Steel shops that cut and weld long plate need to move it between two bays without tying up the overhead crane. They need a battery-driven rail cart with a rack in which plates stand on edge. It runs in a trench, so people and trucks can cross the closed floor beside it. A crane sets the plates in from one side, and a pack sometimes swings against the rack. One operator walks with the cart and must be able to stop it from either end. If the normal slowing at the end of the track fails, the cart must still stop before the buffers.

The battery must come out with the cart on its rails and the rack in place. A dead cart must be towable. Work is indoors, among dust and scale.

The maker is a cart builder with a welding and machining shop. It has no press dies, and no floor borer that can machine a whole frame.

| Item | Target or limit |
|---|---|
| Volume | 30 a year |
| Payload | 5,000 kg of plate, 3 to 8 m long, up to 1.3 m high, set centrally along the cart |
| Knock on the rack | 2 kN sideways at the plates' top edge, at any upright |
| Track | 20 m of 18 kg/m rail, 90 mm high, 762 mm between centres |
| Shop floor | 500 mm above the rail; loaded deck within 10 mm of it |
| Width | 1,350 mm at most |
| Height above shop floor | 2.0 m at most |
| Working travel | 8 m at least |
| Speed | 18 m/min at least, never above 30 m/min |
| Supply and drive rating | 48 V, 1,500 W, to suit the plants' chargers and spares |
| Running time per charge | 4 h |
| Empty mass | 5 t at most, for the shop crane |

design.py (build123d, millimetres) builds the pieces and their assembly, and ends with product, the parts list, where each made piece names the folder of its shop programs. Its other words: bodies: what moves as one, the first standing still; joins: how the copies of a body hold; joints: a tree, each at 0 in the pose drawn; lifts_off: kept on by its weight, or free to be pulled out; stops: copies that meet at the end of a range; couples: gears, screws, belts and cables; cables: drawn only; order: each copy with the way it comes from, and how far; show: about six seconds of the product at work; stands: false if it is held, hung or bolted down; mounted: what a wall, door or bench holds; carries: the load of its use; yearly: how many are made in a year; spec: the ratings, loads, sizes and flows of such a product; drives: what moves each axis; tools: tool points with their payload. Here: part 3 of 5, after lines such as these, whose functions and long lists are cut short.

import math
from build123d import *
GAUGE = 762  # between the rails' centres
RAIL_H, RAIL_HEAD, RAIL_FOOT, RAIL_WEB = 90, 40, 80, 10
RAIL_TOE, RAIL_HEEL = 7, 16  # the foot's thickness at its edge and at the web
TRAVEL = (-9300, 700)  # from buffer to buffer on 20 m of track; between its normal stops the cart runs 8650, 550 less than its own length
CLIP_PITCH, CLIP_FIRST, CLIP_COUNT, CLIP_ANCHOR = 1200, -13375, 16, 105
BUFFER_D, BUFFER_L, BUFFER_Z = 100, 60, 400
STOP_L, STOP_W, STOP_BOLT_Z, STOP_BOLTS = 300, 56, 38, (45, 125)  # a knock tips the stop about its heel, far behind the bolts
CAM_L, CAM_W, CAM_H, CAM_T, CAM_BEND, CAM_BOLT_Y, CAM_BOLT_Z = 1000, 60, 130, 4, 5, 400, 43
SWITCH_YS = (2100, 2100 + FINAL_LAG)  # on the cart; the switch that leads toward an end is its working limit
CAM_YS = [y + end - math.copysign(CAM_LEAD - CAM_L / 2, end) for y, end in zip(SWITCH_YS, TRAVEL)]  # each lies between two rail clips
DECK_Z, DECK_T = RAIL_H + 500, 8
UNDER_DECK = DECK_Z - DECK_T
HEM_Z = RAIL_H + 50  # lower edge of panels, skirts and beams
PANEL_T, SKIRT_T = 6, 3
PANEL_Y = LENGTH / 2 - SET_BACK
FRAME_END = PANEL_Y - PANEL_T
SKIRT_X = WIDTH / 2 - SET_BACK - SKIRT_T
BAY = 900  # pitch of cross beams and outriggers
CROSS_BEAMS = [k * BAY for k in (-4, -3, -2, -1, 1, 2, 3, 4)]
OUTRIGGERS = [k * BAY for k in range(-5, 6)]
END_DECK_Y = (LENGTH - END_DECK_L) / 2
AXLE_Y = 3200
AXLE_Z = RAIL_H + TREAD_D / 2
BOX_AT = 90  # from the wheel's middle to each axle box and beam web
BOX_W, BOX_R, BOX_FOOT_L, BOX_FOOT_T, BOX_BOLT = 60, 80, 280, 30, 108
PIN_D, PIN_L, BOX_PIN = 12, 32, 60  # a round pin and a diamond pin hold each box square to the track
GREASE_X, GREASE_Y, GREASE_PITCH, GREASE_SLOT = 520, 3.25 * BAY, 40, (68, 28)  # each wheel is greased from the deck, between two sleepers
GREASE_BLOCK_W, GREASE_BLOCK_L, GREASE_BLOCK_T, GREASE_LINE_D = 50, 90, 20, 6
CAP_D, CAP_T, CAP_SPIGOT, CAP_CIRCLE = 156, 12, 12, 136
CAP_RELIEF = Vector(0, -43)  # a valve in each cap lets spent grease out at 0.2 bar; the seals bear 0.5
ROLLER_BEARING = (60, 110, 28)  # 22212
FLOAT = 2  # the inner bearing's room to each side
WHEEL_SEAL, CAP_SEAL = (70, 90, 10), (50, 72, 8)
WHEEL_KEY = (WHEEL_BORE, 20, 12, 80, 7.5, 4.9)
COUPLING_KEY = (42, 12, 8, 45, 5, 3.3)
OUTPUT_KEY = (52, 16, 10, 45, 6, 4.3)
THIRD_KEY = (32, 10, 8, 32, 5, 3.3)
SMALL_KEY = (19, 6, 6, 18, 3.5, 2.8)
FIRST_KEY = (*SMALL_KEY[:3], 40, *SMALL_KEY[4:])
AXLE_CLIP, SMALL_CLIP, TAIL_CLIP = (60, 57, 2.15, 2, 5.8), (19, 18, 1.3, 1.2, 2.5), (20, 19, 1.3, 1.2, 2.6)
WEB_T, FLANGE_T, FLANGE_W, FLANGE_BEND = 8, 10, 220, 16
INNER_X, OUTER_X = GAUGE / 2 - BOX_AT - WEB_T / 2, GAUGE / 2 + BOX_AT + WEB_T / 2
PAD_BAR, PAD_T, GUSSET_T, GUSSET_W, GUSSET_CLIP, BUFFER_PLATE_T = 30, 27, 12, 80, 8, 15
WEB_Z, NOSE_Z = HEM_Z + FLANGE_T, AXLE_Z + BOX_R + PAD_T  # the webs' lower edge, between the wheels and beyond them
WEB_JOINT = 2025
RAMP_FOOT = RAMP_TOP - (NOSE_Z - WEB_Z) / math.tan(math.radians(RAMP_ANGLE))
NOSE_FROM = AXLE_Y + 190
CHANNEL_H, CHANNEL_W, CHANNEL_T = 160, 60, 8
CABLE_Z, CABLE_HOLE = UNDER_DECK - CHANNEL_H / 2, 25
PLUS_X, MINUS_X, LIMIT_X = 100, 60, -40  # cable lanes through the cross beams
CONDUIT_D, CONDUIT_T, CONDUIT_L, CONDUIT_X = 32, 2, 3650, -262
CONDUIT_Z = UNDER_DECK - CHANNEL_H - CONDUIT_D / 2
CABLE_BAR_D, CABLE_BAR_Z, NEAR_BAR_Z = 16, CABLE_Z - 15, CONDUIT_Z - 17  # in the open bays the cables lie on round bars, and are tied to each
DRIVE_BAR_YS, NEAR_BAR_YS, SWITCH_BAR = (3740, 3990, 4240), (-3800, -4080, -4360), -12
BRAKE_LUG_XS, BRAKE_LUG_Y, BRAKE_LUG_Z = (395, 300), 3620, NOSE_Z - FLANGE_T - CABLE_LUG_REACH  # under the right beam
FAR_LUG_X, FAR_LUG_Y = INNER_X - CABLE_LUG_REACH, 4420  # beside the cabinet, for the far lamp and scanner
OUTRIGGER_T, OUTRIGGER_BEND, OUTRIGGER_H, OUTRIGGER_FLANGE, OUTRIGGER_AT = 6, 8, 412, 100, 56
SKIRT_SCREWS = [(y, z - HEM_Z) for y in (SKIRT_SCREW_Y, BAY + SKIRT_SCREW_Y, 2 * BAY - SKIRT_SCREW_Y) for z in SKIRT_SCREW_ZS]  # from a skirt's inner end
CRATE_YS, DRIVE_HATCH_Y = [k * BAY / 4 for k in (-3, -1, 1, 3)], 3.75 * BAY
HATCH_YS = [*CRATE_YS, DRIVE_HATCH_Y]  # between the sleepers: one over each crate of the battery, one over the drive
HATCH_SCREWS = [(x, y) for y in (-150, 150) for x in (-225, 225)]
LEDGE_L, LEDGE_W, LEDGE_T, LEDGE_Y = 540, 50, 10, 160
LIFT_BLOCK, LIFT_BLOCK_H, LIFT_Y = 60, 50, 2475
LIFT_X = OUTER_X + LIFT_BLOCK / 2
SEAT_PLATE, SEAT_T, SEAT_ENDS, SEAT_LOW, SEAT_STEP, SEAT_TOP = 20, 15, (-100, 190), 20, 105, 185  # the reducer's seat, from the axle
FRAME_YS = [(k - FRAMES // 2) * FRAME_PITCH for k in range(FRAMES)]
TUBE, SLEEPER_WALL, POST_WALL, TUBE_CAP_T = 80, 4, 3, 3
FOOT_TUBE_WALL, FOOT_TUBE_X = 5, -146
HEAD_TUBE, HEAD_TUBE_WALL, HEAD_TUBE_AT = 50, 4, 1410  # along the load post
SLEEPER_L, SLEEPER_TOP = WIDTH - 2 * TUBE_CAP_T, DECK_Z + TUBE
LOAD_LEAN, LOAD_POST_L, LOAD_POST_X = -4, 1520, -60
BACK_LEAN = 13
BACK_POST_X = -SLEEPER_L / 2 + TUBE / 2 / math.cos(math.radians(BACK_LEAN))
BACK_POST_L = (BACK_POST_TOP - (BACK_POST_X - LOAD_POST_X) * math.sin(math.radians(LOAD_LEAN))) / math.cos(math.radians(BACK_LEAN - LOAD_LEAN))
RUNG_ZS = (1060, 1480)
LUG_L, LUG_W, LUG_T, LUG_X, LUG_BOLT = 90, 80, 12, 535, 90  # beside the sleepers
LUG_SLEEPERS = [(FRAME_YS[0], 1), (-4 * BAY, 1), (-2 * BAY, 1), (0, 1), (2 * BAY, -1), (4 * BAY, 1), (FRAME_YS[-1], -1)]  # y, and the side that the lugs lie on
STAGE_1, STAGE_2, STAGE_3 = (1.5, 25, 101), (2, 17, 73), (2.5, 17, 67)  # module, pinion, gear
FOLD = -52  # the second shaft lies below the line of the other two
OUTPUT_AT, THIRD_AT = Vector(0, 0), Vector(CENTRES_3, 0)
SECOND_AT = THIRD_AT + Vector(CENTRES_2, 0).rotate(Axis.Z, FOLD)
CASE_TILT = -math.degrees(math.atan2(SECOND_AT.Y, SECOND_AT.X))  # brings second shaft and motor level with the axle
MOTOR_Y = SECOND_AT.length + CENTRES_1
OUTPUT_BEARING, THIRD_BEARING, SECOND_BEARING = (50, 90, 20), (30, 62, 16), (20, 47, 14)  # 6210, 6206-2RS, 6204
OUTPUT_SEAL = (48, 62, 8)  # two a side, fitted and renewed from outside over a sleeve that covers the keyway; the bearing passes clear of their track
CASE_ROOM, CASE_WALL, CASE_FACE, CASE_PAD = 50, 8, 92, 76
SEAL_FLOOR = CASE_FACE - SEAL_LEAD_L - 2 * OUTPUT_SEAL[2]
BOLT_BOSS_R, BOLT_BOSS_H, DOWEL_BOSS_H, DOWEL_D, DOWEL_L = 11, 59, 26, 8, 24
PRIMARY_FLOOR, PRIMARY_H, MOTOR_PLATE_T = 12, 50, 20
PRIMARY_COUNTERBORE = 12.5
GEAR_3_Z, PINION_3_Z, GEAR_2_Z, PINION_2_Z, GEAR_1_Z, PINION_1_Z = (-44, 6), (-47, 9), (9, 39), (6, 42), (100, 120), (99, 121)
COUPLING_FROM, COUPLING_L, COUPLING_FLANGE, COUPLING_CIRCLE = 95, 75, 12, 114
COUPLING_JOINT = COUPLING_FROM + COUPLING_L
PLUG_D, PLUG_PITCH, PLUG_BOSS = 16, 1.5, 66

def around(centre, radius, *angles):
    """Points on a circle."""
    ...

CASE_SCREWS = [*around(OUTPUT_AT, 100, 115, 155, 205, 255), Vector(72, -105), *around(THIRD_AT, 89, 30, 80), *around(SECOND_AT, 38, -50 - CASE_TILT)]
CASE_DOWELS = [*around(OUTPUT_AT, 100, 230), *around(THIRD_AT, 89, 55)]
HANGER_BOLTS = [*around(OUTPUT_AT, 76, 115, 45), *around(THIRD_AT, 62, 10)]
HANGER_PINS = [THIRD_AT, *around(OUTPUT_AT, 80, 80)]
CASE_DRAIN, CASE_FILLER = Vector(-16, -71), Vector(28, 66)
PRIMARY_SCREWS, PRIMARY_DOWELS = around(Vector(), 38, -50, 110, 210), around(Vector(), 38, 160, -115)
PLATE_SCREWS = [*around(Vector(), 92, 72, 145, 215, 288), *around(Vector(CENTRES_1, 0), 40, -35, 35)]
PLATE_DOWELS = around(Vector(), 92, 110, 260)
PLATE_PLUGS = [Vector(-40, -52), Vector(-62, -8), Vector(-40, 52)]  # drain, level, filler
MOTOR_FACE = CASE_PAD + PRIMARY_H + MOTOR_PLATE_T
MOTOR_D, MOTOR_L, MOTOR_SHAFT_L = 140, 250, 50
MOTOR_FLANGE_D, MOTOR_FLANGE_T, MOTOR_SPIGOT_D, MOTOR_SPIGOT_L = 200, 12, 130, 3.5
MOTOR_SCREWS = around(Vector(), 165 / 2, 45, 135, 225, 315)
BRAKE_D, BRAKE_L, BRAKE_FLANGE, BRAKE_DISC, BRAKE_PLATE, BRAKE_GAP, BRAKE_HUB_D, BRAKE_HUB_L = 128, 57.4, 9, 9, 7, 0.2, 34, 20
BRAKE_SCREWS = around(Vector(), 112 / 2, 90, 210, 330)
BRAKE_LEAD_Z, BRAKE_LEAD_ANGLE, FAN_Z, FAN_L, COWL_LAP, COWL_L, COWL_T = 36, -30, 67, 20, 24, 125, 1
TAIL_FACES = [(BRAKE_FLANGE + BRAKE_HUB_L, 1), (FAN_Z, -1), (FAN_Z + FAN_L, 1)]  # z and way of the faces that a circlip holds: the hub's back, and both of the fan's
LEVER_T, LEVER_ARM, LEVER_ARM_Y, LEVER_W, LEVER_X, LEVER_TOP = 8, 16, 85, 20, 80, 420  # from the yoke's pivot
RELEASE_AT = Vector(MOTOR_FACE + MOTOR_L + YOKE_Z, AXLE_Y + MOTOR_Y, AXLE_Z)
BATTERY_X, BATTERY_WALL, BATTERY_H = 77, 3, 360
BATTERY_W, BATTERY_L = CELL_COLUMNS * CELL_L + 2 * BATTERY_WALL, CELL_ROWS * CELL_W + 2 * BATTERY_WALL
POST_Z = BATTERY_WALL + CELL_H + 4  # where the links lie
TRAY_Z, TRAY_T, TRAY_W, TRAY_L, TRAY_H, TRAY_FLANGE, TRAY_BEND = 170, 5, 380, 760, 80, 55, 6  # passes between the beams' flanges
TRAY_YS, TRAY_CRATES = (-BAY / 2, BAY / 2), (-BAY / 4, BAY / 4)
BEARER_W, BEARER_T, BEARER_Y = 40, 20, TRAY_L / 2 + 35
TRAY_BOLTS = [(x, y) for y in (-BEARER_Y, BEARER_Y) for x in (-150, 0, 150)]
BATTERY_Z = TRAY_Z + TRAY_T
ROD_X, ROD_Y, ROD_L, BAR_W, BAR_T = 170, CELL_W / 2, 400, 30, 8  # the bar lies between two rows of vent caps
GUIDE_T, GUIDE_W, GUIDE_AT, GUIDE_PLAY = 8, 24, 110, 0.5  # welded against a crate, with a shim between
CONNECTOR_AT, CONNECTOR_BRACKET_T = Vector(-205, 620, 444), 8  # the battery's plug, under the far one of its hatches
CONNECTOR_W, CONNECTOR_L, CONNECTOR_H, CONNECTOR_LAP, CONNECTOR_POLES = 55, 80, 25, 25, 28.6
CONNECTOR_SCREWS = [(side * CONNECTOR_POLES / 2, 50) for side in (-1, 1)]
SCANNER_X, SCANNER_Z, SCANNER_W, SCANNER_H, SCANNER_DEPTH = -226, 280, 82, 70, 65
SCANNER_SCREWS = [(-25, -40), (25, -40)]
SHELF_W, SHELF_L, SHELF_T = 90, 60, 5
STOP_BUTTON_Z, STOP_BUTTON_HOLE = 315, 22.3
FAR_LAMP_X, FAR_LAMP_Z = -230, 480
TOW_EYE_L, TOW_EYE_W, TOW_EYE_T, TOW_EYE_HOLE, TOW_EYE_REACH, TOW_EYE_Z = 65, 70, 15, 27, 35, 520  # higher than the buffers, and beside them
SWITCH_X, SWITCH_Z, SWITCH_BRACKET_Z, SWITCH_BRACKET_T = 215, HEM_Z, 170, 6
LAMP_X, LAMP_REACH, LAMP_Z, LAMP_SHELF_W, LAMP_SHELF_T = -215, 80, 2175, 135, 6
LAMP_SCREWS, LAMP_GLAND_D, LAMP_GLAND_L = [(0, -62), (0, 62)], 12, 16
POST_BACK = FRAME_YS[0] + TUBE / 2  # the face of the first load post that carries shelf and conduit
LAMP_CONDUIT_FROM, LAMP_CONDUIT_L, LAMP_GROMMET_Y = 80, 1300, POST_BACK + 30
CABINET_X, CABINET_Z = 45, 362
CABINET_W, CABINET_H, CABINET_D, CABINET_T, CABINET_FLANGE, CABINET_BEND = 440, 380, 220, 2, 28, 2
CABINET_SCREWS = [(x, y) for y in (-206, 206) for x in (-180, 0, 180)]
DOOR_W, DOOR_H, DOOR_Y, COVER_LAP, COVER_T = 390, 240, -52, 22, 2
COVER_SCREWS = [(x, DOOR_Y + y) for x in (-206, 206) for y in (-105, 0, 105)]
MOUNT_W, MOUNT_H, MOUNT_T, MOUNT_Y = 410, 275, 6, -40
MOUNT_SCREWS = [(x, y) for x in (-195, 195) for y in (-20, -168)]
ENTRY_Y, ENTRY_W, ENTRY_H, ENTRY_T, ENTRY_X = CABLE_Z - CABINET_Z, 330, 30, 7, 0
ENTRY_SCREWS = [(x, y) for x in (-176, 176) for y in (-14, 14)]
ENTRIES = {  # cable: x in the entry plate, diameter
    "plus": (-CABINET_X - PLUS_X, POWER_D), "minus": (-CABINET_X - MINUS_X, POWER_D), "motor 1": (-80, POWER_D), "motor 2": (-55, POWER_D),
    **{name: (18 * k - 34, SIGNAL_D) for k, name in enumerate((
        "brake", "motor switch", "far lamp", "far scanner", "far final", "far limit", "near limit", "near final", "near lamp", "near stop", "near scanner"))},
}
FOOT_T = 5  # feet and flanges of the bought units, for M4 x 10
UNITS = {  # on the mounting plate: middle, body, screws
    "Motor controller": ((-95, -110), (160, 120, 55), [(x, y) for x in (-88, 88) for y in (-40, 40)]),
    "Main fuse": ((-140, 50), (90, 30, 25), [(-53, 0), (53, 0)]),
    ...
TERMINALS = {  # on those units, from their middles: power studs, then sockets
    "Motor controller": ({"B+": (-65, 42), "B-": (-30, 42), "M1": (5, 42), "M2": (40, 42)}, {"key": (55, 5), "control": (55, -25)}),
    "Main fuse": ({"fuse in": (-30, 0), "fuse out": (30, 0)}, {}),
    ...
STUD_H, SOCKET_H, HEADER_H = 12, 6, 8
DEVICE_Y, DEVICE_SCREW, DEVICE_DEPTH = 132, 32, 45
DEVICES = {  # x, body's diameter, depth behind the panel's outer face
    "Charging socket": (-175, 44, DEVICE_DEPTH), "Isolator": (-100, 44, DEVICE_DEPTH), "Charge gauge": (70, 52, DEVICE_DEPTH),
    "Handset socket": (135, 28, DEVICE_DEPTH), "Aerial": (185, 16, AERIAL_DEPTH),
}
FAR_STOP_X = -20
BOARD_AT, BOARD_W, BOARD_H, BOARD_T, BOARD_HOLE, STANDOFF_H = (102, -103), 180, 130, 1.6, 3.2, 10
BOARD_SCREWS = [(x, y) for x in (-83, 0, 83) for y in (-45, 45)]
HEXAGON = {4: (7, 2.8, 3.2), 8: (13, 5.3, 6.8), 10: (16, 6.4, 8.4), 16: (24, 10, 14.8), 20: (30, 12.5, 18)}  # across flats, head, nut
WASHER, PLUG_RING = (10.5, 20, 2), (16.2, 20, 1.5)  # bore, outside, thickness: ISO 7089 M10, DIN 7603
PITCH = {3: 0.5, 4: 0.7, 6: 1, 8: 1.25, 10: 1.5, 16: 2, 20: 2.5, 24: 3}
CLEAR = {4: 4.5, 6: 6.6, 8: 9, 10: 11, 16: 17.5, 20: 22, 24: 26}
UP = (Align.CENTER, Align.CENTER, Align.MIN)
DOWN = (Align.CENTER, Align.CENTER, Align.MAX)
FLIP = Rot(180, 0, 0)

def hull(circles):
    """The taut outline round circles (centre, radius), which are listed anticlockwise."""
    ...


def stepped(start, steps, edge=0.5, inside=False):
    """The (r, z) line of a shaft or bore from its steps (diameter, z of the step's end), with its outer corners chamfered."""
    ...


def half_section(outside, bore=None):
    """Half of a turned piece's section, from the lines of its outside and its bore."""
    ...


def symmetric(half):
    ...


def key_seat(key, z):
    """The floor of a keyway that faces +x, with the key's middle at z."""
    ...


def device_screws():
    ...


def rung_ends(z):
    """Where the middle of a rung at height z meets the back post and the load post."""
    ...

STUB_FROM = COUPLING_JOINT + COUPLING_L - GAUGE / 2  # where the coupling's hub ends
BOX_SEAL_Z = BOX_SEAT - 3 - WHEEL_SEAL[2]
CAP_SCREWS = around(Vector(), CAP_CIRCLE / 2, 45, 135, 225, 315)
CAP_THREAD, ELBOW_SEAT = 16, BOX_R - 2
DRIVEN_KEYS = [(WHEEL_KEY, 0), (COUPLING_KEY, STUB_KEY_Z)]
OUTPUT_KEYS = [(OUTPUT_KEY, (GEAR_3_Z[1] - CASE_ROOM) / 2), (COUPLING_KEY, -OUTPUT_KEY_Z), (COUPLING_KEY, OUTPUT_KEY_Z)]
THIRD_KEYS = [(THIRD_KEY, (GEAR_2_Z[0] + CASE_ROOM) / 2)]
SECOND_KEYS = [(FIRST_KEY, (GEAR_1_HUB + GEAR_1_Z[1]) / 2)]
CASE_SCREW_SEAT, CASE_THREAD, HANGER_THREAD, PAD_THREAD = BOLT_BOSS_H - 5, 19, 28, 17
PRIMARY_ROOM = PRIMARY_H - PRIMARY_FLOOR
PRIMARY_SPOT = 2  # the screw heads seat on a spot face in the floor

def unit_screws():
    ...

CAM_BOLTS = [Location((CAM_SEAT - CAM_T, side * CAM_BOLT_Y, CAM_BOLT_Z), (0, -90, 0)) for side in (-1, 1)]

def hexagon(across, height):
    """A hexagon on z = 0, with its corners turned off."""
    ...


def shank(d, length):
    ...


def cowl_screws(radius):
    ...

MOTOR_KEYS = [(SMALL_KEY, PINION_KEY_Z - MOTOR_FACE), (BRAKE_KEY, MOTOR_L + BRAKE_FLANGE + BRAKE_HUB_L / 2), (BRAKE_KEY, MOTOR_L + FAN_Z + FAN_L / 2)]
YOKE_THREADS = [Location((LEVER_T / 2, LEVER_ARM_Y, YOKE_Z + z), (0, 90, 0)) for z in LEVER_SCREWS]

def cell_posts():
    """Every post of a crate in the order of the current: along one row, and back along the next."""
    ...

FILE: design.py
def cabinet_unit(name):
    """A unit that stands on the mounting plate: its body, feet, power studs and sockets."""
    _, (width, length, height), screws = UNITS[name]
    studs, sockets = TERMINALS[name]
    with BuildPart() as unit:
        Box(width, length, height, align=UP)
        fillet(unit.edges().filter_by(Axis.Z), 4)
        with Locations(*screws):
            Box(18, 18, FOOT_T, align=UP)
            Hole(CLEAR[4] / 2)
        for x, y in studs.values():
            with Locations((x, y, height)):
                Cylinder(9, 4, align=UP)
                Cylinder(4, STUD_H, align=UP)
        for x, y in sockets.values():
            with Locations((x, y, height)):
                Box(22, 11, SOCKET_H, align=UP)
    return unit.part


def panel_device(name, height, posts=()):
    """A round unit that goes into the panel from outside, and is held by two screws through its flange."""
    _, d, depth = DEVICES[name]
    with BuildPart() as device:
        extrude(hull([(Vector(0, -DEVICE_SCREW), 7), (Vector(), d / 2 + 4), (Vector(0, DEVICE_SCREW), 7), (Vector(), d / 2 + 4)]), amount=FOOT_T)
        Cylinder(d / 2, depth, align=DOWN)
        Cylinder(d / 2, height, align=UP)
        fillet(device.edges().sort_by(Axis.Z)[-1], 2)
        with GridLocations(0, 2 * DEVICE_SCREW, 1, 2):
            Hole(CLEAR[4] / 2)
        for x in posts:
            with Locations((x, 0, -depth)):
                Cylinder(4, STUD_H, align=DOWN)
    return device.part


DEVICE_POST, ISOLATOR_H = 13, 12


def make_isolator():
    with BuildPart() as body:
        add(panel_device("Isolator", ISOLATOR_H, (-DEVICE_POST, DEVICE_POST)))
        with Locations((0, 0, ISOLATOR_H)):
            Hole(6.05, 20)
    return body.part


def make_isolator_knob():
    with BuildPart() as knob:
        with Locations((0, 0, ISOLATOR_H)):
            Cylinder(6, 19, align=DOWN)
            Cylinder(20, 5, align=UP)
            Box(10, 38, 20, align=UP)
        fillet(knob.edges().group_by(Axis.Z)[-1], 2)
    return knob.part


def make_entry_plate():
    """A rubber membrane in a frame, which seals and grips each cable."""
    with BuildPart() as plate:
        with BuildSketch():
            RectangleRounded(ENTRY_W + 38, ENTRY_H + 16, 6)
            with Locations(*ENTRY_SCREWS):
                Circle(CLEAR[4] / 2, mode=Mode.SUBTRACT)
            for x, d in ENTRIES.values():
                with Locations((x, 0)):
                    Circle(d / 2 + 0.2, mode=Mode.SUBTRACT)
        extrude(amount=-ENTRY_T)
    return plate.part


def make_grommet():
    with BuildPart() as grommet:
        revolve(half_section(stepped(-2.5, [(32, 0), (CABLE_HOLE, CHANNEL_T), (CABLE_HOLE + 2, CHANNEL_T + 2.5)], 0.8), stepped(-2.5, [(19, CHANNEL_T + 2.5)], 0.8, inside=True)))
    return grommet.part


def make_conduit_bush():
    """Covers the cut end of a conduit, which lies below z = 0."""
    with BuildPart() as bush:
        revolve(half_section(stepped(-14, [(CONDUIT_D - 2 * CONDUIT_T + 0.6, 0), (CONDUIT_D, 4)], 0.8), stepped(-14, [(CONDUIT_D - 4 * CONDUIT_T, 4)], 0.8, inside=True)))
    return bush.part


def make_stop_button_body():
    """22 mm push button: collar on z = 0, thread behind the panel."""
    with BuildPart() as body:
        Cylinder(29.5 / 2, 11, align=UP)
        fillet(body.edges().sort_by(Axis.Z)[-1], 1.2)
        Cylinder(22 / 2, 13, align=DOWN)
        with Locations((0, 0, 11)):
            Hole(9.15, 6)
    return body.part


def make_stop_button_head():
    with BuildPart() as head:
        with Locations((0, 0, 20)):
            Cylinder(40 / 2, 19, align=UP)
        fillet(head.edges().sort_by(Axis.Z)[-1], 9.5)
        with Locations((0, 0, 10)):
            Cylinder(9, 10, align=UP)
    return head.part


BUTTON_NUT_Z = -2  # its bearing face


def make_stop_button_nut():
    with BuildPart() as nut:
        with Locations((0, 0, BUTTON_NUT_Z - 3)):
            Cylinder(29 / 2, 6)
            with PolarLocations(29 / 2, 12):
                Cylinder(1.45, 6, mode=Mode.SUBTRACT)
        Hole(22 / 2)
    return nut.part


STOP_BUTTON_DEPTH = 47


def make_stop_button_contacts():
    with BuildPart() as contacts:
        with Locations((0, 0, -13)):
            Box(29.5, 29.5, 6, align=DOWN)
            with GridLocations(10, 0, 2, 1):
                Box(9.7, 38, STOP_BUTTON_DEPTH - 13, align=DOWN)
    return contacts.part


def make_scanner():
    """Stands on z = 0, and looks along +y through the panel, whose outer face is y = 0."""
    with BuildPart() as scanner:
        with BuildSketch():
            Circle(SCANNER_W / 2)
            Rectangle(SCANNER_W, SCANNER_DEPTH, align=(Align.CENTER, Align.MAX))
        extrude(amount=SCANNER_H)
        chamfer(scanner.faces().filter_by(Axis.Z).edges(), 3)
        with BuildSketch(Plane.XY.offset(SCANNER_H * 0.4)):  # the window that the beam sweeps through
            Rectangle(SCANNER_W, SCANNER_W, align=(Align.CENTER, Align.MIN))
            Circle(SCANNER_W / 2 - 3, mode=Mode.SUBTRACT)
        extrude(amount=SCANNER_H * 0.4, mode=Mode.SUBTRACT)
        with Locations(*SCANNER_SCREWS):
            Cylinder(4 / 2, 8, align=UP, mode=Mode.SUBTRACT)
    return scanner.part


SWITCH_L = 70


def make_limit_switch():
    """The sensing face is z = 0."""
    with BuildPart() as switch:
        revolve(half_section(stepped(0, [(30, SWITCH_L - 10), (12, SWITCH_L)], 1)))
    return switch.part


def make_limit_switch_nut():
    with BuildPart() as nut:
        add(hexagon(36, 5))
        Hole(30 / 2)
    return nut.part


LAMP_BASE_D, LAMP_BASE_H, LENS_NECK_D, LAMP_SOCKET = 96, 48, 60, 8
CAGE_R, CAGE_WIRE, CAGE_HOOPS = LAMP_BASE_D / 2 - 5, 3, 6


def make_lamp_base():
    """Holds the sounder. Its foot is z = 0, with the lead's gland above it."""
    with BuildPart() as base:
        with BuildSketch():
            SlotCenterPoint((0, 0), LAMP_SCREWS[1], 24)
        extrude(amount=-FOOT_T)
        Cylinder(LAMP_BASE_D / 2, LAMP_BASE_H, align=DOWN)
        Cylinder(LAMP_GLAND_D / 2, LAMP_GLAND_L, align=UP)
        with Locations(*LAMP_SCREWS):
            Hole(CLEAR[4] / 2)
        with Locations((0, 0, -LAMP_BASE_H)):
            Cylinder(LENS_NECK_D / 2, LAMP_SOCKET + 2, align=UP, mode=Mode.SUBTRACT)
            with PolarLocations(CAGE_R, CAGE_HOOPS, start_angle=30):
                Cylinder(CAGE_WIRE / 2, LAMP_SOCKET, align=UP, mode=Mode.SUBTRACT)
    return base.part


def make_lamp_lens():
    with BuildPart() as lens:
        with Locations((0, 0, -LAMP_BASE_H)):
            Cylinder(34, 90, align=DOWN)
            Cylinder(LENS_NECK_D / 2, LAMP_SOCKET, align=UP)  # screws into the base
        fillet(lens.edges().sort_by(Axis.Z)[0], 28)
    return lens.part


def make_lamp_cage():
    low = -LAMP_BASE_H - 102
    with BuildPart() as hoop:
        with BuildLine(Plane.XZ) as path:
            FilletPolyline((CAGE_R, LAMP_SOCKET - LAMP_BASE_H), (CAGE_R, low), (16, low), radius=24)
        with BuildSketch(Plane(path.line @ 0, z_dir=path.line % 0)):
            Circle(CAGE_WIRE / 2)
        sweep()
    with BuildPart() as cage:
        with PolarLocations(0, CAGE_HOOPS, start_angle=30):
            add(hoop.part)
        for radius, z in ((CAGE_R + 1, -LAMP_BASE_H - 30), (CAGE_R + 1, -LAMP_BASE_H - 65), (16, low)):
            with Locations((0, 0, z)):
                Torus(radius, 2)
    return cage.part


RAIL_FROM = -PANEL_Y + TRAVEL[0] - BUFFER_L - STOP_L - 25
RAIL_TO = PANEL_Y + TRAVEL[1] + BUFFER_L + STOP_L + 25
RAIL_MIDDLE = (RAIL_FROM + RAIL_TO) / 2
STOP_FACES = [(-PANEL_Y + TRAVEL[0] - BUFFER_L, -1), (PANEL_Y + TRAVEL[1] + BUFFER_L, 1)]  # y, and the way out


def rail_section():
    half = [(RAIL_FOOT / 2, 0), (RAIL_FOOT / 2, RAIL_TOE), (RAIL_WEB / 2, RAIL_HEEL), (RAIL_WEB / 2, RAIL_H - 32), (RAIL_HEAD / 2, RAIL_H - 21), (RAIL_HEAD / 2, RAIL_H)]
    with BuildSketch(Plane.XZ) as section:
        Polygon(*symmetric(half), align=None)
        fillet(section.vertices().group_by(Axis.Y)[-1], 7)
    return section.sketch


def rail(end):
    """One of the two lengths that meet at y = 0, drilled for the stop and the cam of its end."""
    face, way = STOP_FACES[end]
    with BuildPart() as length:
        extrude(rail_section(), amount=(RAIL_TO - RAIL_FROM) / 2, dir=(0, way, 0))
        with Locations(*[Location((0, face + way * behind - RAIL_MIDDLE, STOP_BOLT_Z), (0, 90, 0)) for behind in STOP_BOLTS]):
            Hole(CLEAR[16] / 2)
        with Locations(*[Location((0, CAM_YS[end] + side * CAM_BOLT_Y - RAIL_MIDDLE, CAM_BOLT_Z), (0, 90, 0)) for side in (-1, 1)]):
            Hole(CLEAR[10] / 2)
    return length.part


def make_near_rail():
    return rail(0)


def make_far_rail():
    return rail(1)


def make_rail_clip():
    """With the nut and the end of its anchor. x counts from the rail's middle."""
    nose, edge = 20, RAIL_FOOT / 2
    rise = (RAIL_HEEL - RAIL_TOE) * (edge - nose) / (edge - RAIL_WEB / 2)
    with BuildPart() as clip:
        with BuildSketch(Plane.XZ):
            Polygon((nose, RAIL_TOE + rise), (edge, RAIL_TOE), (edge, 0), (CLIP_ANCHOR + 35, 0), (CLIP_ANCHOR + 35, 12), (edge + 30, 12), (edge + 5, 20), (nose, 20), align=None)
        extrude(amount=28, both=True)
        with Locations((CLIP_ANCHOR, 0, 12)):
            add(hexagon(*HEXAGON[16][::2]))
            Cylinder(16 / 2, 24, align=UP)
    return clip.part


def make_rail_stop():
    """Straddles the rail. Its face is y = 0, and it leans back along +y."""
    top = BUFFER_Z + BUFFER_D / 2
    with BuildPart() as stop:
        with BuildSketch(Plane.YZ):
            Polygon((0, RAIL_HEEL + 2), (STOP_L, RAIL_HEEL + 2), (STOP_L, RAIL_H + 25), (45, top), (0, top), align=None)
        extrude(amount=STOP_W / 2, both=True)
        with Locations(Location((0, 0, BUFFER_Z), (-90, 0, 0))):
            Cylinder(BUFFER_D / 2, 16, align=UP)
            Cylinder(16 / 2, 34, align=UP, mode=Mode.SUBTRACT)
        extrude(rail_section(), amount=2 * STOP_L, both=True, mode=Mode.SUBTRACT)
        with Locations(*[Location((0, y, STOP_BOLT_Z), (0, 90, 0)) for y in STOP_BOLTS]):
            Hole(CLEAR[16] / 2)
    return stop.part


def make_buffer():
    with BuildPart() as buffer:
        Cylinder(BUFFER_D / 2, BUFFER_L, align=UP)
        fillet(buffer.edges().sort_by(Axis.Z)[-1], 12)
        add(shank(16, 30))
    return buffer.part


# ======== Where every copy lies

SIDES, RAILS = (-1, 1), ("Near rail", "Far rail")
HALF_TURN = Rot(0, 0, 180)
ENDS = (HALF_TURN, Location())  # near, far
ACROSS = Location(Plane.YZ)  # x along the track, y up, z across
FACING = Location(Plane.XZ)  # x across, y up, z toward the near end
BEAM_XS = [side * GAUGE / 2 for side in SIDES]
WEB_XS = [x + side * BOX_AT for x in BEAM_XS for side in SIDES]
FRONT = Pos(0, -PANEL_Y, 0) * FACING
REAR = HALF_TURN * FRONT
CABINET = REAR * Pos(CABINET_X, CABINET_Z, 0)
CABINET_BACK = CABINET * Pos(0, 0, -PANEL_T - CABINET_D)
MOUNT = CABINET_BACK * Pos(0, 0, CABINET_T + MOUNT_T)
BOARD = MOUNT * Pos(*BOARD_AT, STANDOFF_H)
TRAYS = [Pos(BATTERY_X, y, TRAY_Z) for y in TRAY_YS]
CRATES = [Pos(BATTERY_X, y, BATTERY_Z) for y in CRATE_YS]
RODS = [crate * Pos(side * ROD_X, ROD_Y, 0) for crate in CRATES for side in SIDES]
GUIDES = [Rot(0, 0, 90 * k) * Pos((BATTERY_W, BATTERY_L)[k % 2] / 2 + GUIDE_PLAY, y, 0) * FACING for k in range(4) for y in ((0,), (-GUIDE_AT, GUIDE_AT))[k % 2]]
STOP_BUTTONS = [FRONT * Pos(0, STOP_BUTTON_Z, 0), CABINET * Pos(FAR_STOP_X, DEVICE_Y, 0)]
SCANNERS = [panel * Pos(SCANNER_X, SCANNER_Z, 0) * Rot(-90, 0, 0) * HALF_TURN for panel in (FRONT, REAR)]

LAMPS = [Pos(LAMP_X, POST_BACK + LAMP_REACH, LAMP_Z) * FLIP, REAR * Pos(FAR_LAMP_X, FAR_LAMP_Z, 0) * FLIP]
SWITCHES = [Pos(side * SWITCH_X, y, 0) * turn for ys in (SWITCH_YS, SWITCH_YS[::-1]) for side, y, turn in zip(SIDES, ys, ENDS)]  # near and far limit, near and far final limit
CAMS = [Pos(side * SWITCH_X, y, 0) * turn for side, y, turn in zip(SIDES, CAM_YS, ENDS)]
CABLE_BARS = [*[(y, CABLE_BAR_Z) for y in (*DRIVE_BAR_YS, *[y + SWITCH_BAR for y in SWITCH_YS])], *[(y, NEAR_BAR_Z) for y in NEAR_BAR_YS]]
CABLE_LUGS = [*[Pos(x, BRAKE_LUG_Y, BRAKE_LUG_Z) * ACROSS for x in BRAKE_LUG_XS], Pos(FAR_LUG_X, FAR_LUG_Y, CABLE_Z) * FACING * Rot(0, 0, -90)]
STOPS = [Pos(x, y, 0) * turn for (y, _), turn in zip(STOP_FACES, ENDS) for x in BEAM_XS]
SKIRTS = {  # near end of each middle skirt and inner end of each end skirt, on the middle of its thickness
    name: [Pos(side * (SKIRT_X + SKIRT_T / 2), y, HEM_Z) * turn * ACROSS for side, y, turn in places] for name, places in {
        "Middle skirt": [(side, k * BAY, ENDS[1]) for side in SIDES for k in (-3, -1, 1)],
        "End skirt": [(side, end * 3 * BAY, turn) for side in SIDES for end, turn in zip(SIDES, ENDS)],
    }.items()
}


def cross_beam_at(y):
    """The channels turn their backs to the battery and to the axles."""
    way = (-1 if abs(y) == 3 * BAY else 1) * math.copysign(1, y)
    return Pos(0, y, CABLE_Z) * Rot(-90 * way, 0, 0) * Pos(0, 0, -CHANNEL_W / 2)


LOAD_POST_AT = Pos(LOAD_POST_X, 0, SLEEPER_TOP) * Rot(0, LOAD_LEAN, 0)
BACK_POST_AT = Pos(BACK_POST_X, 0, SLEEPER_TOP) * Rot(0, BACK_LEAN, 0)
SLEEPER_AT = Pos(-SLEEPER_L / 2, 0, DECK_Z + TUBE / 2) * Rot(0, 90, 0)
TUBE_ENDS = [SLEEPER_AT * FLIP, SLEEPER_AT * Pos(0, 0, SLEEPER_L), LOAD_POST_AT * Pos(0, 0, LOAD_POST_L), BACK_POST_AT * Pos(0, 0, BACK_POST_L) * Rot(0, LOAD_LEAN - BACK_LEAN, 0)]
LAMP_CONDUIT = Pos(0, POST_BACK + CONDUIT_D / 2, 0) * LOAD_POST_AT * Pos(0, 0, LAMP_CONDUIT_FROM + LAMP_CONDUIT_L / 2)
LUGS = [Pos(side * LUG_X, y + way * LUG_BOLT, DECK_Z) * ENDS[way > 0] for y, way in LUG_SLEEPERS for side in SIDES]


def each_frame(place):
    return [Pos(0, y, 0) * place for y in FRAME_YS]


# Wheels 1 and 2 idle at the near end, 3 and 4 are driven; each has an outer, then an inner box
WHEELS = [Pos(0, end * AXLE_Y, 0) * turn * Pos(GAUGE / 2, 0, AXLE_Z) * ACROSS for end in SIDES for turn in ENDS]
BOXES = [wheel * Rot(0, turn, 0) * Pos(0, 0, BOX_AT) for wheel in WHEELS for turn in (0, 180)]
ROLLERS = [box * Pos(0, 0, FLOAT * (k % 2)) for k, box in enumerate(BOXES)]
CAPS = [box * Pos(0, 0, BOX_W / 2) for box in BOXES]
SEALED = (5, 7)  # the boxes that a driven axle passes through
GREASE_BLOCKS = [Pos(side * GREASE_X, 0, UNDER_DECK) * turn * Pos(0, GREASE_Y, 0) for turn in ENDS for side in SIDES]
GREASE_PORTS = [block * Pos(0, side * GREASE_PITCH / 2, 0) for block in GREASE_BLOCKS for side in (1, -1)]  # in the order of the boxes
ELBOWS = [Pos(box.position) * ENDS[box.position.Y > 0] * Pos(0, 0, -ELBOW_SEAT) * Rot(0, 0, -90) * FLIP for box in BOXES]  # toward the cart's middle


def meshing(stage, gear_angle, way):
    """The angle of a pinion that lies in that direction from its gear."""
    _, pinion, gear = stage
    return way + 180 + 180 / pinion - (gear_angle - way) * gear / pinion


DRIVE = Pos(0, AXLE_Y, AXLE_Z) * ACROSS
CASE = DRIVE * Rot(0, 0, CASE_TILT)
THIRD_ANGLE = meshing(STAGE_3, 0, CASE_TILT)
SECOND_ANGLE = meshing(STAGE_2, THIRD_ANGLE, CASE_TILT + FOLD)
THIRD = CASE * Pos(THIRD_AT) * Rot(0, 0, THIRD_ANGLE - CASE_TILT)
SECOND = CASE * Pos(SECOND_AT) * Rot(0, 0, SECOND_ANGLE - CASE_TILT)
PINION = DRIVE * Pos(MOTOR_Y, 0, 0) * Rot(0, 0, meshing(STAGE_1, SECOND_ANGLE, 0))
PRIMARY = DRIVE * Pos(SECOND_AT.length, 0, CASE_PAD + PRIMARY_H)
MOTOR = DRIVE * Pos(MOTOR_Y, 0, MOTOR_FACE)
ARMATURE = PINION * Pos(0, 0, MOTOR_FACE)
TAIL = Pos(0, 0, MOTOR_L)
HALVES = (FLIP, Location())  # left, right
COUPLINGS = [DRIVE * half * Pos(0, 0, COUPLING_JOINT) for half in HALVES]
COUPLING_BOLTS = [joint * Pos(at) for joint in COUPLINGS for at in around(Vector(), COUPLING_CIRCLE / 2, *range(30, 360, 60))]


def bearings_on(shaft, bearing):
    return [shaft * Pos(0, 0, side * (CASE_ROOM + bearing[2] / 2)) for side in SIDES]


def key_on(shaft, key, z):
    return shaft * key_seat(key, z).location


def at_each(place, points, z=0, turn=Location()):
    return [place * Pos(*tuple(at)[:2], z) * turn for at in points]


def second_pin(joint, pair):
    """The second place of a pair of pins, with x along the line from the first."""
    return joint * Pos(pair[1]) * Rot(0, 0, Vector(1, 0).get_signed_angle(pair[1] - pair[0], Vector(0, 0, 1)))


PINNED = [(CASE, CASE_DOWELS, FLIP), (PRIMARY * Pos(0, 0, -PRIMARY_H), PRIMARY_DOWELS, Location()), (PRIMARY, PLATE_DOWELS, Location())]  # joint face, pins, and the way their heads point
PLUG_SEATS = [*at_each(PRIMARY, PLATE_PLUGS, MOTOR_PLATE_T), *at_each(CASE, [CASE_DRAIN], -PLUG_BOSS, FLIP), *at_each(CASE, [CASE_FILLER], PLUG_BOSS)]

PLACES = {
    **{name: [Pos(x, RAIL_MIDDLE, 0) for x in BEAM_XS] for name in RAILS},
    "Rail clip": [Pos(x, CLIP_FIRST + k * CLIP_PITCH, 0) * turn for k in range(CLIP_COUNT) for x in BEAM_XS for turn in ENDS],
    "Rail stop": STOPS,
    "Buffer": [stop * Pos(0, 0, BUFFER_Z) * Rot(90, 0, 0) for stop in STOPS],
    "Stop bolt": [stop * Pos(STOP_W / 2, y, STOP_BOLT_Z) * Rot(0, 90, 0) for stop in STOPS for y in STOP_BOLTS],
    "Stop nut": [stop * Pos(-STOP_W / 2, y, STOP_BOLT_Z) * Rot(0, -90, 0) for stop in STOPS for y in STOP_BOLTS],
    "Limit cam": CAMS,
    "Cam rib": [cam * Pos(0, k * CAM_BOLT_Y, 0) * FACING for cam in CAMS for k in (-1, 0, 1)],
    "Cam bolt": [cam * at for cam in CAMS for at in CAM_BOLTS],
    "Cam nut": [cam * at * FLIP * Pos(0, 0, CAM_T + RAIL_WEB) for cam in CAMS for at in CAM_BOLTS],

    "Battery deck": [Pos(0, 0, UNDER_DECK)],
    "Middle deck": [end * Pos(0, 2 * BAY, UNDER_DECK) for end in ENDS],
    "Front deck": [HALF_TURN * Pos(0, END_DECK_Y, UNDER_DECK)],
    "Drive deck": [Pos(0, END_DECK_Y, UNDER_DECK)],
    "Middle web": [end * Pos(x - WEB_T / 2, WEB_JOINT / 2, (WEB_Z + UNDER_DECK) / 2) * ACROSS for end in ENDS for x in WEB_XS],
    "End web": [end * Pos(x - WEB_T / 2, AXLE_Y, AXLE_Z) * ACROSS for end in ENDS for x in WEB_XS],
    "Middle flange": [Pos(x, 0, HEM_Z) for x in BEAM_XS],
    "End flange": [end * Pos(x, RAMP_FOOT, HEM_Z) for end in ENDS for x in BEAM_XS],
    "Nose flange": [end * Pos(x, (NOSE_FROM + FRAME_END) / 2, NOSE_Z - FLANGE_T) for end in ENDS for x in BEAM_XS],
    "Beam rib": [Pos(x, y, (WEB_Z + UNDER_DECK) / 2) * FACING for y in CROSS_BEAMS[1:-1] for x in BEAM_XS],
    "Nose rib": [Pos(x, y, (NOSE_Z + UNDER_DECK) / 2) * FACING for y in (CROSS_BEAMS[0], CROSS_BEAMS[-1]) for x in BEAM_XS],
    "Bearing pad": [Pos(x, end * AXLE_Y, NOSE_Z - PAD_T) for end in SIDES for x in WEB_XS],
    "Pad gusset": [Pos(0, end * AXLE_Y, NOSE_Z) * turn * Pos(OUTER_X, 0, 0) * FACING for end in SIDES for turn in ENDS],
    "Wheel rib": [Pos(x, end * AXLE_Y, NOSE_Z) * FACING for end in SIDES for x in BEAM_XS],
    "Buffer plate": [panel * Pos(x, (NOSE_Z + UNDER_DECK) / 2, -PANEL_T) for panel in (FRONT, REAR) for x in BEAM_XS],
    "Cross beam": [cross_beam_at(y) for y in CROSS_BEAMS],
    "Grid bar": [Pos(0, k * BAY, UNDER_DECK) for k in (-3.5, -2.5, -1.5, 1.5, 2.5)],
    "Outrigger": [turn * Pos(OUTER_X, y + OUTRIGGER_AT, UNDER_DECK) * FACING for turn in ENDS for y in OUTRIGGERS],
    "Conduit": [Pos(CONDUIT_X, end * CONDUIT_L / 2, CONDUIT_Z) * FACING for end in SIDES],
    "Cable bar": [Pos(0, y, z) * ACROSS for y, z in CABLE_BARS],
    "Cable lug": CABLE_LUGS,
    "Lifting block": [Pos(side * LIFT_X, end * LIFT_Y, UNDER_DECK) for end in SIDES for side in SIDES],
    "Hatch ledge": [Pos(0, y, UNDER_DECK) * turn * Pos(0, LEDGE_Y, 0) for y in HATCH_YS for turn in ENDS],
    "Grease block": GREASE_BLOCKS,
    "Drive hanger": [DRIVE * Pos(0, 0, SEAT_PLATE - SEAT_T - CASE_FACE)],
    "Drive seat": [DRIVE * Pos(0, 0, -SEAT_T - CASE_FACE)],
    "Tray bearer": [Pos(0, y + end * BEARER_Y, TRAY_Z + TRAY_H) for y in TRAY_YS for end in SIDES],
    "Battery tray": TRAYS,
    "Tray bolt": [at for tray in TRAYS for at in at_each(tray, TRAY_BOLTS, TRAY_H - TRAY_T, FLIP)],
    "Battery guide": [crate * guide for crate in CRATES for guide in GUIDES],
    "Connector bracket": [Pos(CONNECTOR_AT)],
    "Switch bracket": [at * Pos(0, 0, SWITCH_BRACKET_Z) for at in SWITCHES],
    "Front panel": [FRONT],
    "Rear panel": [REAR],
    "Scanner shelf": SCANNERS,
    "Towing eye": [panel * Pos(GAUGE / 2 - BOX_AT, TOW_EYE_Z, 0) * Rot(0, -90, 0) for panel in (FRONT, REAR)],
    "Hatch": [Pos(0, y, DECK_Z) for y in HATCH_YS],
    "Hatch screw": [at for y in HATCH_YS for at in at_each(Pos(0, y, DECK_Z), HATCH_SCREWS)],
    **SKIRTS,
    "Skirt screw": [
        Pos(math.copysign(SKIRT_X + SKIRT_T, at.position.X), at.position.Y, at.position.Z) * Rot(0, math.copysign(90, at.position.X), 0)
        for places in SKIRTS.values() for place in places for at in at_each(place, SKIRT_SCREWS)
    ],

    "Sleeper": each_frame(SLEEPER_AT),
    "Load post": each_frame(LOAD_POST_AT),
    "Back post": each_frame(BACK_POST_AT),
    "Lower rung": each_frame(Pos(rung_ends(RUNG_ZS[0])[0], 0, RUNG_ZS[0]) * Rot(0, 90, 0)),
    "Upper rung": each_frame(Pos(rung_ends(RUNG_ZS[1])[0], 0, RUNG_ZS[1]) * Rot(0, 90, 0)),
    "Tube cap": [at for end in TUBE_ENDS for at in each_frame(end)],
    "Foot tube": [Pos(FOOT_TUBE_X, 0, SLEEPER_TOP + TUBE / 2) * Rot(-90 * end, 0, 0) for end in SIDES],
    "Head tube": [LOAD_POST_AT * Pos(-(TUBE + HEAD_TUBE) / 2, 0, HEAD_TUBE_AT) * Rot(-90 * end, 0, 0) for end in SIDES],
    "Lamp shelf": [LAMPS[0] * FLIP],
    "Lamp conduit": [LAMP_CONDUIT],
    "Rack lug": LUGS,
    "Rack bolt": [lug * Pos(0, 0, LUG_T) for lug in LUGS],
    "Rack nut": [lug * Pos(0, 0, -DECK_T) * FLIP for lug in LUGS],

    "Wheel": WHEELS,
    "Idle axle": WHEELS[:2],
    "Driven axle": WHEELS[2:],
    "Wheel key": [key_on(wheel, WHEEL_KEY, 0) for wheel in WHEELS],
    "Axle box": BOXES,
    "Wheel seal": [box * Pos(0, 0, BOX_SEAL_Z) for box in BOXES],
    "Wheel bearing inner": ROLLERS,
    "Wheel bearing outer": ROLLERS,
    "Axle circlip": [at * Pos(0, 0, ROLLER_BEARING[2] / 2) for at in ROLLERS],
    "Locating ring": [at * Pos(0, 0, ROLLER_BEARING[2] / 2) for at in ROLLERS[::2]],
    "Blind cap": [cap for k, cap in enumerate(CAPS) if k not in SEALED],
    "Seal cap": [CAPS[k] for k in SEALED],
    "Cap seal": [CAPS[k] * Pos(0, 0, CAP_SEAL[2] + 1) * FLIP for k in SEALED],
    "Cap bolt": [at for cap in CAPS for at in at_each(cap, CAP_SCREWS, CAP_T)],
    "Relief valve": [cap * Pos(CAP_RELIEF + (0, 0, CAP_T)) for cap in CAPS],
    "Grease elbow": ELBOWS,
    "Grease union": [port * Pos(0, 0, -GREASE_BLOCK_T) * FLIP for port in GREASE_PORTS],
    "Grease nipple": GREASE_PORTS,
    "Box pin": [box * Pos(-BOX_PIN, BOX_R - PIN_L / 2, 0) * Rot(-90, 0, 0) for box in BOXES],
    "Box bolt": [box * Pos(side * BOX_BOLT, BOX_R - BOX_FOOT_T, 0) * Rot(90, 0, 0) for box in BOXES for side in SIDES],

    "Case left": [CASE],
    "Case right": [CASE],
    "Primary case": [PRIMARY],
    "Motor plate": [PRIMARY * Pos(0, 0, MOTOR_PLATE_T)],
    "Output shaft": [DRIVE],
    "Output gear": [DRIVE],
    "Third shaft": [THIRD],
    "Second gear": [THIRD],
    "Second shaft": [SECOND],
    "Gear spacer": [SECOND],
    "First gear": [SECOND],
    "Motor pinion": [PINION],
    **{f"{name} bearing {ring}": bearings_on(shaft, bearing) for name, shaft, bearing in (("Output", DRIVE, OUTPUT_BEARING), ("Third", THIRD, THIRD_BEARING), ("Second", SECOND, SECOND_BEARING)) for ring in ("inner", "outer")},
    "Output seal": [DRIVE * half * Pos(0, 0, SEAL_FLOOR + k * OUTPUT_SEAL[2]) * FLIP for k in (1, 2) for half in HALVES],
    "Output key": [key_on(DRIVE, *OUTPUT_KEYS[0])],
    "Third key": [key_on(THIRD, *THIRD_KEYS[0])],
    "First key": [key_on(SECOND, *SECOND_KEYS[0])],
    "Small key": [key_on(ARMATURE, *key) for key in MOTOR_KEYS],
    "Small circlip": [SECOND * Pos(0, 0, GEAR_1_Z[1]), PINION * Pos(0, 0, PINION_1_Z[0] - SMALL_CLIP[3])],
    "Coupling key": [*[key_on(DRIVE, *key) for key in OUTPUT_KEYS[1:]], *[key_on(wheel, *DRIVEN_KEYS[1]) for wheel in WHEELS[2:]]],
    "Coupling half": [*[joint * FLIP for joint in COUPLINGS], *[wheel * Pos(0, 0, STUB_FROM - COUPLING_L) for wheel in WHEELS[2:]]],
    "Coupling screw": [at * Pos(0, 0, COUPLING_FLANGE) for at in COUPLING_BOLTS],
    "Coupling nut": [at * FLIP * Pos(0, 0, COUPLING_FLANGE) for at in COUPLING_BOLTS],
    "Dowel": [joint * Pos(pair[0]) * Pos(0, 0, -DOWEL_L / 2) for joint, pair, _ in PINNED],
    "Diamond pin": [second_pin(joint, pair) * turn for joint, pair, turn in PINNED],
    "Case screw": at_each(CASE, CASE_SCREWS, -CASE_SCREW_SEAT, FLIP),
    "Primary screw": at_each(PRIMARY, PRIMARY_SCREWS, -PRIMARY_ROOM - PRIMARY_SPOT),
    "Plate screw": at_each(PRIMARY, PLATE_SCREWS, MOTOR_PLATE_T - PRIMARY_COUNTERBORE),
    "Plug ring": PLUG_SEATS,
    "Oil plug": [at * Pos(0, 0, PLUG_RING[2]) for at in PLUG_SEATS[:-1]],
    "Breather plug": [PLUG_SEATS[-1] * Pos(0, 0, PLUG_RING[2])],
    "Hanger bolt": at_each(CASE, HANGER_BOLTS, -CASE_FACE - SEAT_T, FLIP),
    "Hanger pin": at_each(CASE, HANGER_PINS[:1], PIN_L - CASE_FACE - SEAT_T, FLIP),
    "Large diamond pin": [*[box * Pos(BOX_PIN, BOX_R, 0) * Rot(-90, 0, 0) for box in BOXES], second_pin(CASE * Pos(0, 0, -CASE_FACE), HANGER_PINS)],  # the last is the reducer's
    "Motor frame": [MOTOR],
    "Motor armature": [ARMATURE],
    "Motor washer": at_each(MOTOR, MOTOR_SCREWS, MOTOR_FLANGE_T),
    "Motor bolt": at_each(MOTOR, MOTOR_SCREWS, MOTOR_FLANGE_T + WASHER[2]),
    "Brake body": [MOTOR * TAIL],
    "Brake plate": [MOTOR * TAIL],
    "Brake hub": [ARMATURE * TAIL],
    "Brake disc": [ARMATURE * TAIL],
    "Tail circlip": [ARMATURE * TAIL * Pos(0, 0, z + min(way, 0) * TAIL_CLIP[3]) for z, way in TAIL_FACES],
    "Brake yoke": [MOTOR * TAIL],
    "Release lever": [Pos(RELEASE_AT) * FACING * Pos(0, 0, -1.5 * LEVER_T)],
    "Lever screw": [MOTOR * TAIL * at * Pos(0, 0, LEVER_T) for at in YOKE_THREADS],
    "Brake screw": at_each(MOTOR * TAIL, BRAKE_SCREWS, BRAKE_L),
    "Motor fan": [ARMATURE * TAIL * Pos(0, 0, FAN_Z)],
    "Fan cowl": [MOTOR],
    "Cowl screw": [MOTOR * at for at in cowl_screws(MOTOR_D / 2 + COWL_T)],

    **{f"Battery {part}": CRATES for part in ("case", "cells", "links")},
    "Battery fuse": [CRATES[-1] * Pos(cell_posts()[-1] + (0, 0, POST_Z))],
    "Battery bar": [crate * Pos(0, ROD_Y, BATTERY_H) for crate in CRATES],
    "Tie rod": [rod * Pos(0, 0, (ROD_L + BATTERY_H + BAR_T - TRAY_T) / 2) for rod in RODS],
    "Tie nut": [rod * at for at in (Pos(0, 0, -TRAY_T) * FLIP, Location(), Pos(0, 0, BATTERY_H + BAR_T)) for rod in RODS],  # under the tray, on it, and on the bar
    **{f"Battery {half}": [Pos(CONNECTOR_AT)] for half in ("socket", "plug")},
    "Connector screw": at_each(Pos(CONNECTOR_AT), CONNECTOR_SCREWS, CONNECTOR_H),

    "Cabinet body": [CABINET_BACK],
    "Cabinet side": [CABINET_BACK * Pos(side * (CABINET_W / 2 - 2 * CABINET_T), 0, CABINET_T) * Rot(0, -90, 0) for side in SIDES],
    "Mounting plate": [MOUNT],
    "Cabinet cover": [CABINET],
    "Cabinet screw": [*at_each(CABINET_BACK, MOUNT_SCREWS, 0, FLIP), *at_each(CABINET, CABINET_SCREWS, -PANEL_T - CABINET_T, FLIP), *at_each(CABINET, COVER_SCREWS, COVER_T)],
    "Entry plate": [CABINET_BACK * Pos(ENTRY_X, ENTRY_Y, 0)],
    "Entry screw": at_each(CABINET_BACK * Pos(ENTRY_X, ENTRY_Y, 0), ENTRY_SCREWS, -ENTRY_T, FLIP),
    "Entry nut": at_each(CABINET_BACK * Pos(ENTRY_X, ENTRY_Y, 0), ENTRY_SCREWS, CABINET_T),
    **{name: [MOUNT * Pos(*at, 0)] for name, (at, _, _) in UNITS.items()},
    "Unit screw": at_each(MOUNT, unit_screws(), FOOT_T),
    "Relay board": [BOARD],
    "Standoff": at_each(BOARD, BOARD_SCREWS, -STANDOFF_H),
    "Board screw": at_each(BOARD, BOARD_SCREWS, BOARD_T),
    **{name: [CABINET * Pos(x, DEVICE_Y, 0)] for name, (x, *_) in DEVICES.items()},
    "Isolator knob": [CABINET * Pos(DEVICES["Isolator"][0], DEVICE_Y, 0)],
    "Device screw": at_each(CABINET, device_screws(), FOOT_T),
    **{f"Stop button {part}": STOP_BUTTONS for part in ("body", "head", "contacts")},
    "Stop button nut": [at * Pos(0, 0, -PANEL_T - BUTTON_NUT_Z) for at in STOP_BUTTONS],
    "Scanner": SCANNERS,
    "Scanner screw": [at for scanner in SCANNERS for at in at_each(scanner, SCANNER_SCREWS, -SHELF_T, FLIP)],
    "Limit switch": [at * Pos(0, 0, SWITCH_Z) for at in SWITCHES],
    "Limit switch nut": [at * Pos(0, 0, SWITCH_BRACKET_Z + z) for z in (-5, SWITCH_BRACKET_T) for at in SWITCHES],
    **{f"Lamp {part}": LAMPS for part in ("base", "lens", "cage")},
    "Lamp screw": [at for lamp in LAMPS for at in at_each(lamp, LAMP_SCREWS, -FOOT_T, FLIP)],
    "Conduit bush": [
        *[Pos(CONDUIT_X, end * CONDUIT_L, CONDUIT_Z) * Rot(-90 * end, 0, 0) for end in SIDES],
        *[LAMP_CONDUIT * turn * Pos(0, 0, LAMP_CONDUIT_L / 2) for turn in HALVES],
    ],
    "Grommet": [
        *[cross_beam_at(y) * Pos(x, 0, 0) for y in CROSS_BEAMS for x, first in ((PLUS_X, 0), (MINUS_X, 0), (LIMIT_X, SWITCH_YS[0])) if y > first],
        Pos(LOAD_POST_X, LAMP_GROMMET_Y, DECK_Z) * FLIP,
        *CABLE_LUGS,
    ],
}


def placed(name, piece):
    return [place * piece for place in PLACES[name]]


def copies(*names):
    return [f"{name}-{k + 1}" for name in names for k in range(len(PLACES[name]))]


def some(name, *numbers):
    return [f"{name}-{k}" for k in numbers]


def place_of(copy):
    name, _, number = copy.rpartition("-")
    return PLACES[name][int(number) - 1]


def nearest(copy, names, count=1):
    """The copies of those pieces whose origins lie nearest to this one's."""
    return sorted(copies(*names), key=lambda other: (place_of(other).position - place_of(copy).position).length)[:count]


def along(place, x=0, y=0, z=0):
    """A direction of that place, in the product's frame."""
    return [round(v, 6) for v in (place * Pos(x, y, z)).position - place.position]


# ======== Pieces

YELLOW, GREY, BLACK = "#f0a010 paint", "#4a5560 paint", "black paint"
MILD, GEAR_STEEL = "mild steel S235", "case-hardening steel 16MnCr5"
DECKS = ["Battery deck", "Middle deck", "Front deck", "Drive deck"]
WEBS, PANELS, POSTS, RUNGS = ["Middle web", "End web"], ["Front panel", "Rear panel"], ["Load post", "Back post"], ["Lower rung", "Upper rung"]
FRAME = [
    *DECKS, *WEBS, *PANELS, "Middle flange", "End flange", "Nose flange", "Beam rib", "Nose rib", "Bearing pad", "Cross beam", "Grid bar", "Outrigger",
    "Conduit", "Lifting block", "Hatch ledge", "Drive hanger", "Tray bearer", "Pad gusset", "Wheel rib", "Buffer plate", "Switch bracket", "Scanner shelf",
    "Drive seat", "Grease block", "Connector bracket", "Cable bar", "Cable lug", "Towing eye",
]
RACK = ["Sleeper", *POSTS, *RUNGS, "Tube cap", "Foot tube", "Head tube", "Rack lug", "Lamp shelf", "Lamp conduit"]
TRACK = [*RAILS, "Rail clip", "Rail stop", "Buffer", "Stop bolt", "Stop nut", "Limit cam", "Cam rib", "Cam bolt", "Cam nut"]


def made(material, finish, *names):
    return {name: {"folder": name.lower().replace(" ", "_"), "material": material, "finish": finish} for name in names}


def standard(size, *names):
    return {name: {"bought": size} for name in names}


def bought(title, material, finish, grams=None, **words):
    return {"bought": title, "material": material, "finish": finish, **({"grams": grams} if grams else {}), **words}


def thread(d, mouth, length, male=False, pitch=None):
    """A thread that runs down from the place of its mouth."""
    return {"male": male, "d": d, "pitch": pitch or PITCH[d], "from": mouth.position, "to": (mouth * Pos(0, 0, -length)).position}


def bought_key(key):
    return bought("parallel key DIN6885 A {} x {} x {}, steel C45".format(*key[1:4]), "steel C45", "bright steel")


def bought_circlip(clip):
    return bought("shaft circlip DIN 471 {0} x {3}, groove {1} x {2}".format(*clip), "spring steel", "blackened spring steel", flexible=True)


def bought_seal(seal, grams):
    return bought("rotary shaft seal {} x {} x {}, type A, nbr".format(*seal), "rubber", "black rubber", grams)


def bought_bearing(name, title, sizes):
    return {f"{name} bearing {ring}": bought(title + ", {} x {} x {}".format(*sizes), "bearing steel 100Cr6", "bright steel") for ring in ("inner", "outer")}


MOTOR_NAME = "DC traction motor 48 V 1.5 kW 38 A 1500 rpm, oil-tight IEC B5 flange 200 with shaft seal, pinion shaft 19 x 50, with thermal switch, fan and cowl"
BRAKE_NAME = "spring-applied brake 16 N m, 24 V, bore 20, 128 x 57.4, flange, with hand release and release monitoring contact"
BATTERY_NAME = "lead-acid traction battery 48 V 180 Ah, 24 cells in four steel crates, with insulated links and a 100 A terminal fuse"
CONNECTOR_NAME = "two-pole battery connector 175 A, keyed for 48 V, socket and plug"
BUTTON_NAME = "emergency stop button 22 mm, 40 mm head, twist release, 2 NC"
ISOLATOR_NAME = "battery isolator switch 48 V 125 A, rotary, with detents"
LAMP_NAME = "LED warning lamp 24 V 6 W with sounder, in a wire cage"
SWITCH_NAME = "inductive proximity switch M30 x 1.5, 24 V, two-wire, NC, non-flush, range 22, with two nuts"
CONTROLLER_NAME = (
    "DC motor controller 48 V 120 A, reversing, with key input, precharge, ramps and neutral interlock, "
    "top speed held by IR compensation, adjustable current limit, and monitored outputs for contactor, brake and warning"
)

PIECES = {
    **made(MILD, YELLOW, *FRAME, *RACK, *SKIRTS, "Hatch", "Cabinet cover", "Release lever"),
    **made(MILD, GREY, "Cabinet body", "Cabinet side", "Blind cap", "Seal cap", "Motor plate"),
    **made(MILD, BLACK, "Battery tray", "Battery guide", "Battery bar", "Limit cam", "Cam rib"),
    **made(MILD, "bright steel", "Gear spacer"),
    **made("aluminium 5052-H32", "aluminium", "Mounting plate"),
    **made("alloy steel 42CrMo4", "dark steel", "Wheel"),
    **made("steel C45", "bright steel", "Idle axle", "Driven axle", "Output shaft"),
    **made(GEAR_STEEL, "bright steel", "Output gear", "Third shaft", "Second gear", "Second shaft", "First gear", "Motor pinion"),
    **made("ductile iron", GREY, "Axle box"),
    **made("cast iron", GREY, "Case left", "Case right", "Primary case"),
    **made("FR4", "green plastic", "Relay board"),

    # Nuts have nylon inserts. Every screw in a tapped hole of the wheel units, the drive and the tray is set with medium thread locker
    **standard("ISO4017 M8x25", "Cap bolt"),
    **standard("ISO4017 M10x25", "Motor bolt", "Tray bolt"),
    **standard("ISO4017 M10x30", "Cam bolt"),
    **standard("ISO4017 M16x40", "Hanger bolt"),
    **standard("ISO4017 M16x80", "Stop bolt"),
    **standard("ISO4017 M20x50", "Rack bolt"),
    **standard("ISO4017 M20x55", "Box bolt"),
    **standard("ISO7089 M10", "Motor washer"),
    **standard("ISO10511 M4", "Entry nut"),
    **standard("ISO7040 M8", "Coupling nut", "Tie nut"),
    **standard("ISO7040 M10", "Cam nut"),
    **standard("ISO7040 M16", "Stop nut"),
    **standard("ISO7040 M20", "Rack nut"),

    **standard("ISO4762 M3x6", "Board screw"),
    **standard("ISO4762 M4x10", "Unit screw", "Device screw", "Scanner screw", "Lamp screw"),
    **standard("ISO4762 M4x16", "Entry screw"),
    **standard("ISO4762 M6x35", "Connector screw"),
    **standard("ISO4762 M6x70", "Brake screw"),
    **standard("ISO4762 M8x20", "Plate screw"),
    **standard("ISO4762 M8x25", "Primary screw"),
    **standard("ISO4762 M8x35", "Coupling screw"),
    **standard("ISO4762 M8x70", "Case screw"),
    **standard("ISO7380 M6x8", "Cabinet screw"),
    **standard("ISO7380 M6x10", "Skirt screw", "Cowl screw"),
    **standard("ISO7380 M6x16", "Lever screw"),
    **standard("ISO10642 M8x20", "Hatch screw"),
    **standard(f"ISO2338 {DOWEL_D}x{DOWEL_L}", "Dowel"),
    **standard(f"ISO2338 {PIN_D}x{PIN_L}", "Box pin"),
    **standard(f"ROD M8x{ROD_L}", "Tie rod"),

    **{name: bought("light rail 18 kg/m, 10 m, cut and drilled", "steel C45", "dark steel") for name in RAILS},
    "Rail clip": bought("rail clip for 18 kg/m rail, on its M16 floor anchor", MILD, "dark steel"),
    "Rail stop": bought("bolt-on rail end stop for 18 kg/m rail", "cast steel", YELLOW, threads=[thread(16, Pos(0, 0, BUFFER_Z) * Rot(90, 0, 0), 34)]),
    "Buffer": bought(f"rubber crane buffer {BUFFER_D} x {BUFFER_L}, M16 stud", "rubber", "black rubber", 650, threads=[thread(16, Location(), 30, male=True)]),

    **bought_bearing("Wheel", "spherical roller bearing 22212 W33", ROLLER_BEARING),
    **bought_bearing("Output", "ball bearing 6210", OUTPUT_BEARING),
    **bought_bearing("Third", "ball bearing 6206-2RS, sealed and greased for life", THIRD_BEARING),
    **bought_bearing("Second", "ball bearing 6204", SECOND_BEARING),
    "Locating ring": bought("bearing locating ring FRB 4/110", MILD, "bright steel"),
    "Wheel seal": bought_seal(WHEEL_SEAL, 55),
    "Cap seal": bought_seal(CAP_SEAL, 36),
    "Output seal": bought_seal(OUTPUT_SEAL, 25),
    "Wheel key": bought_key(WHEEL_KEY),
    "Coupling key": bought_key(COUPLING_KEY),
    "Output key": bought_key(OUTPUT_KEY),
    "Third key": bought_key(THIRD_KEY),
    "First key": bought_key(FIRST_KEY),
    "Small key": bought_key(SMALL_KEY),
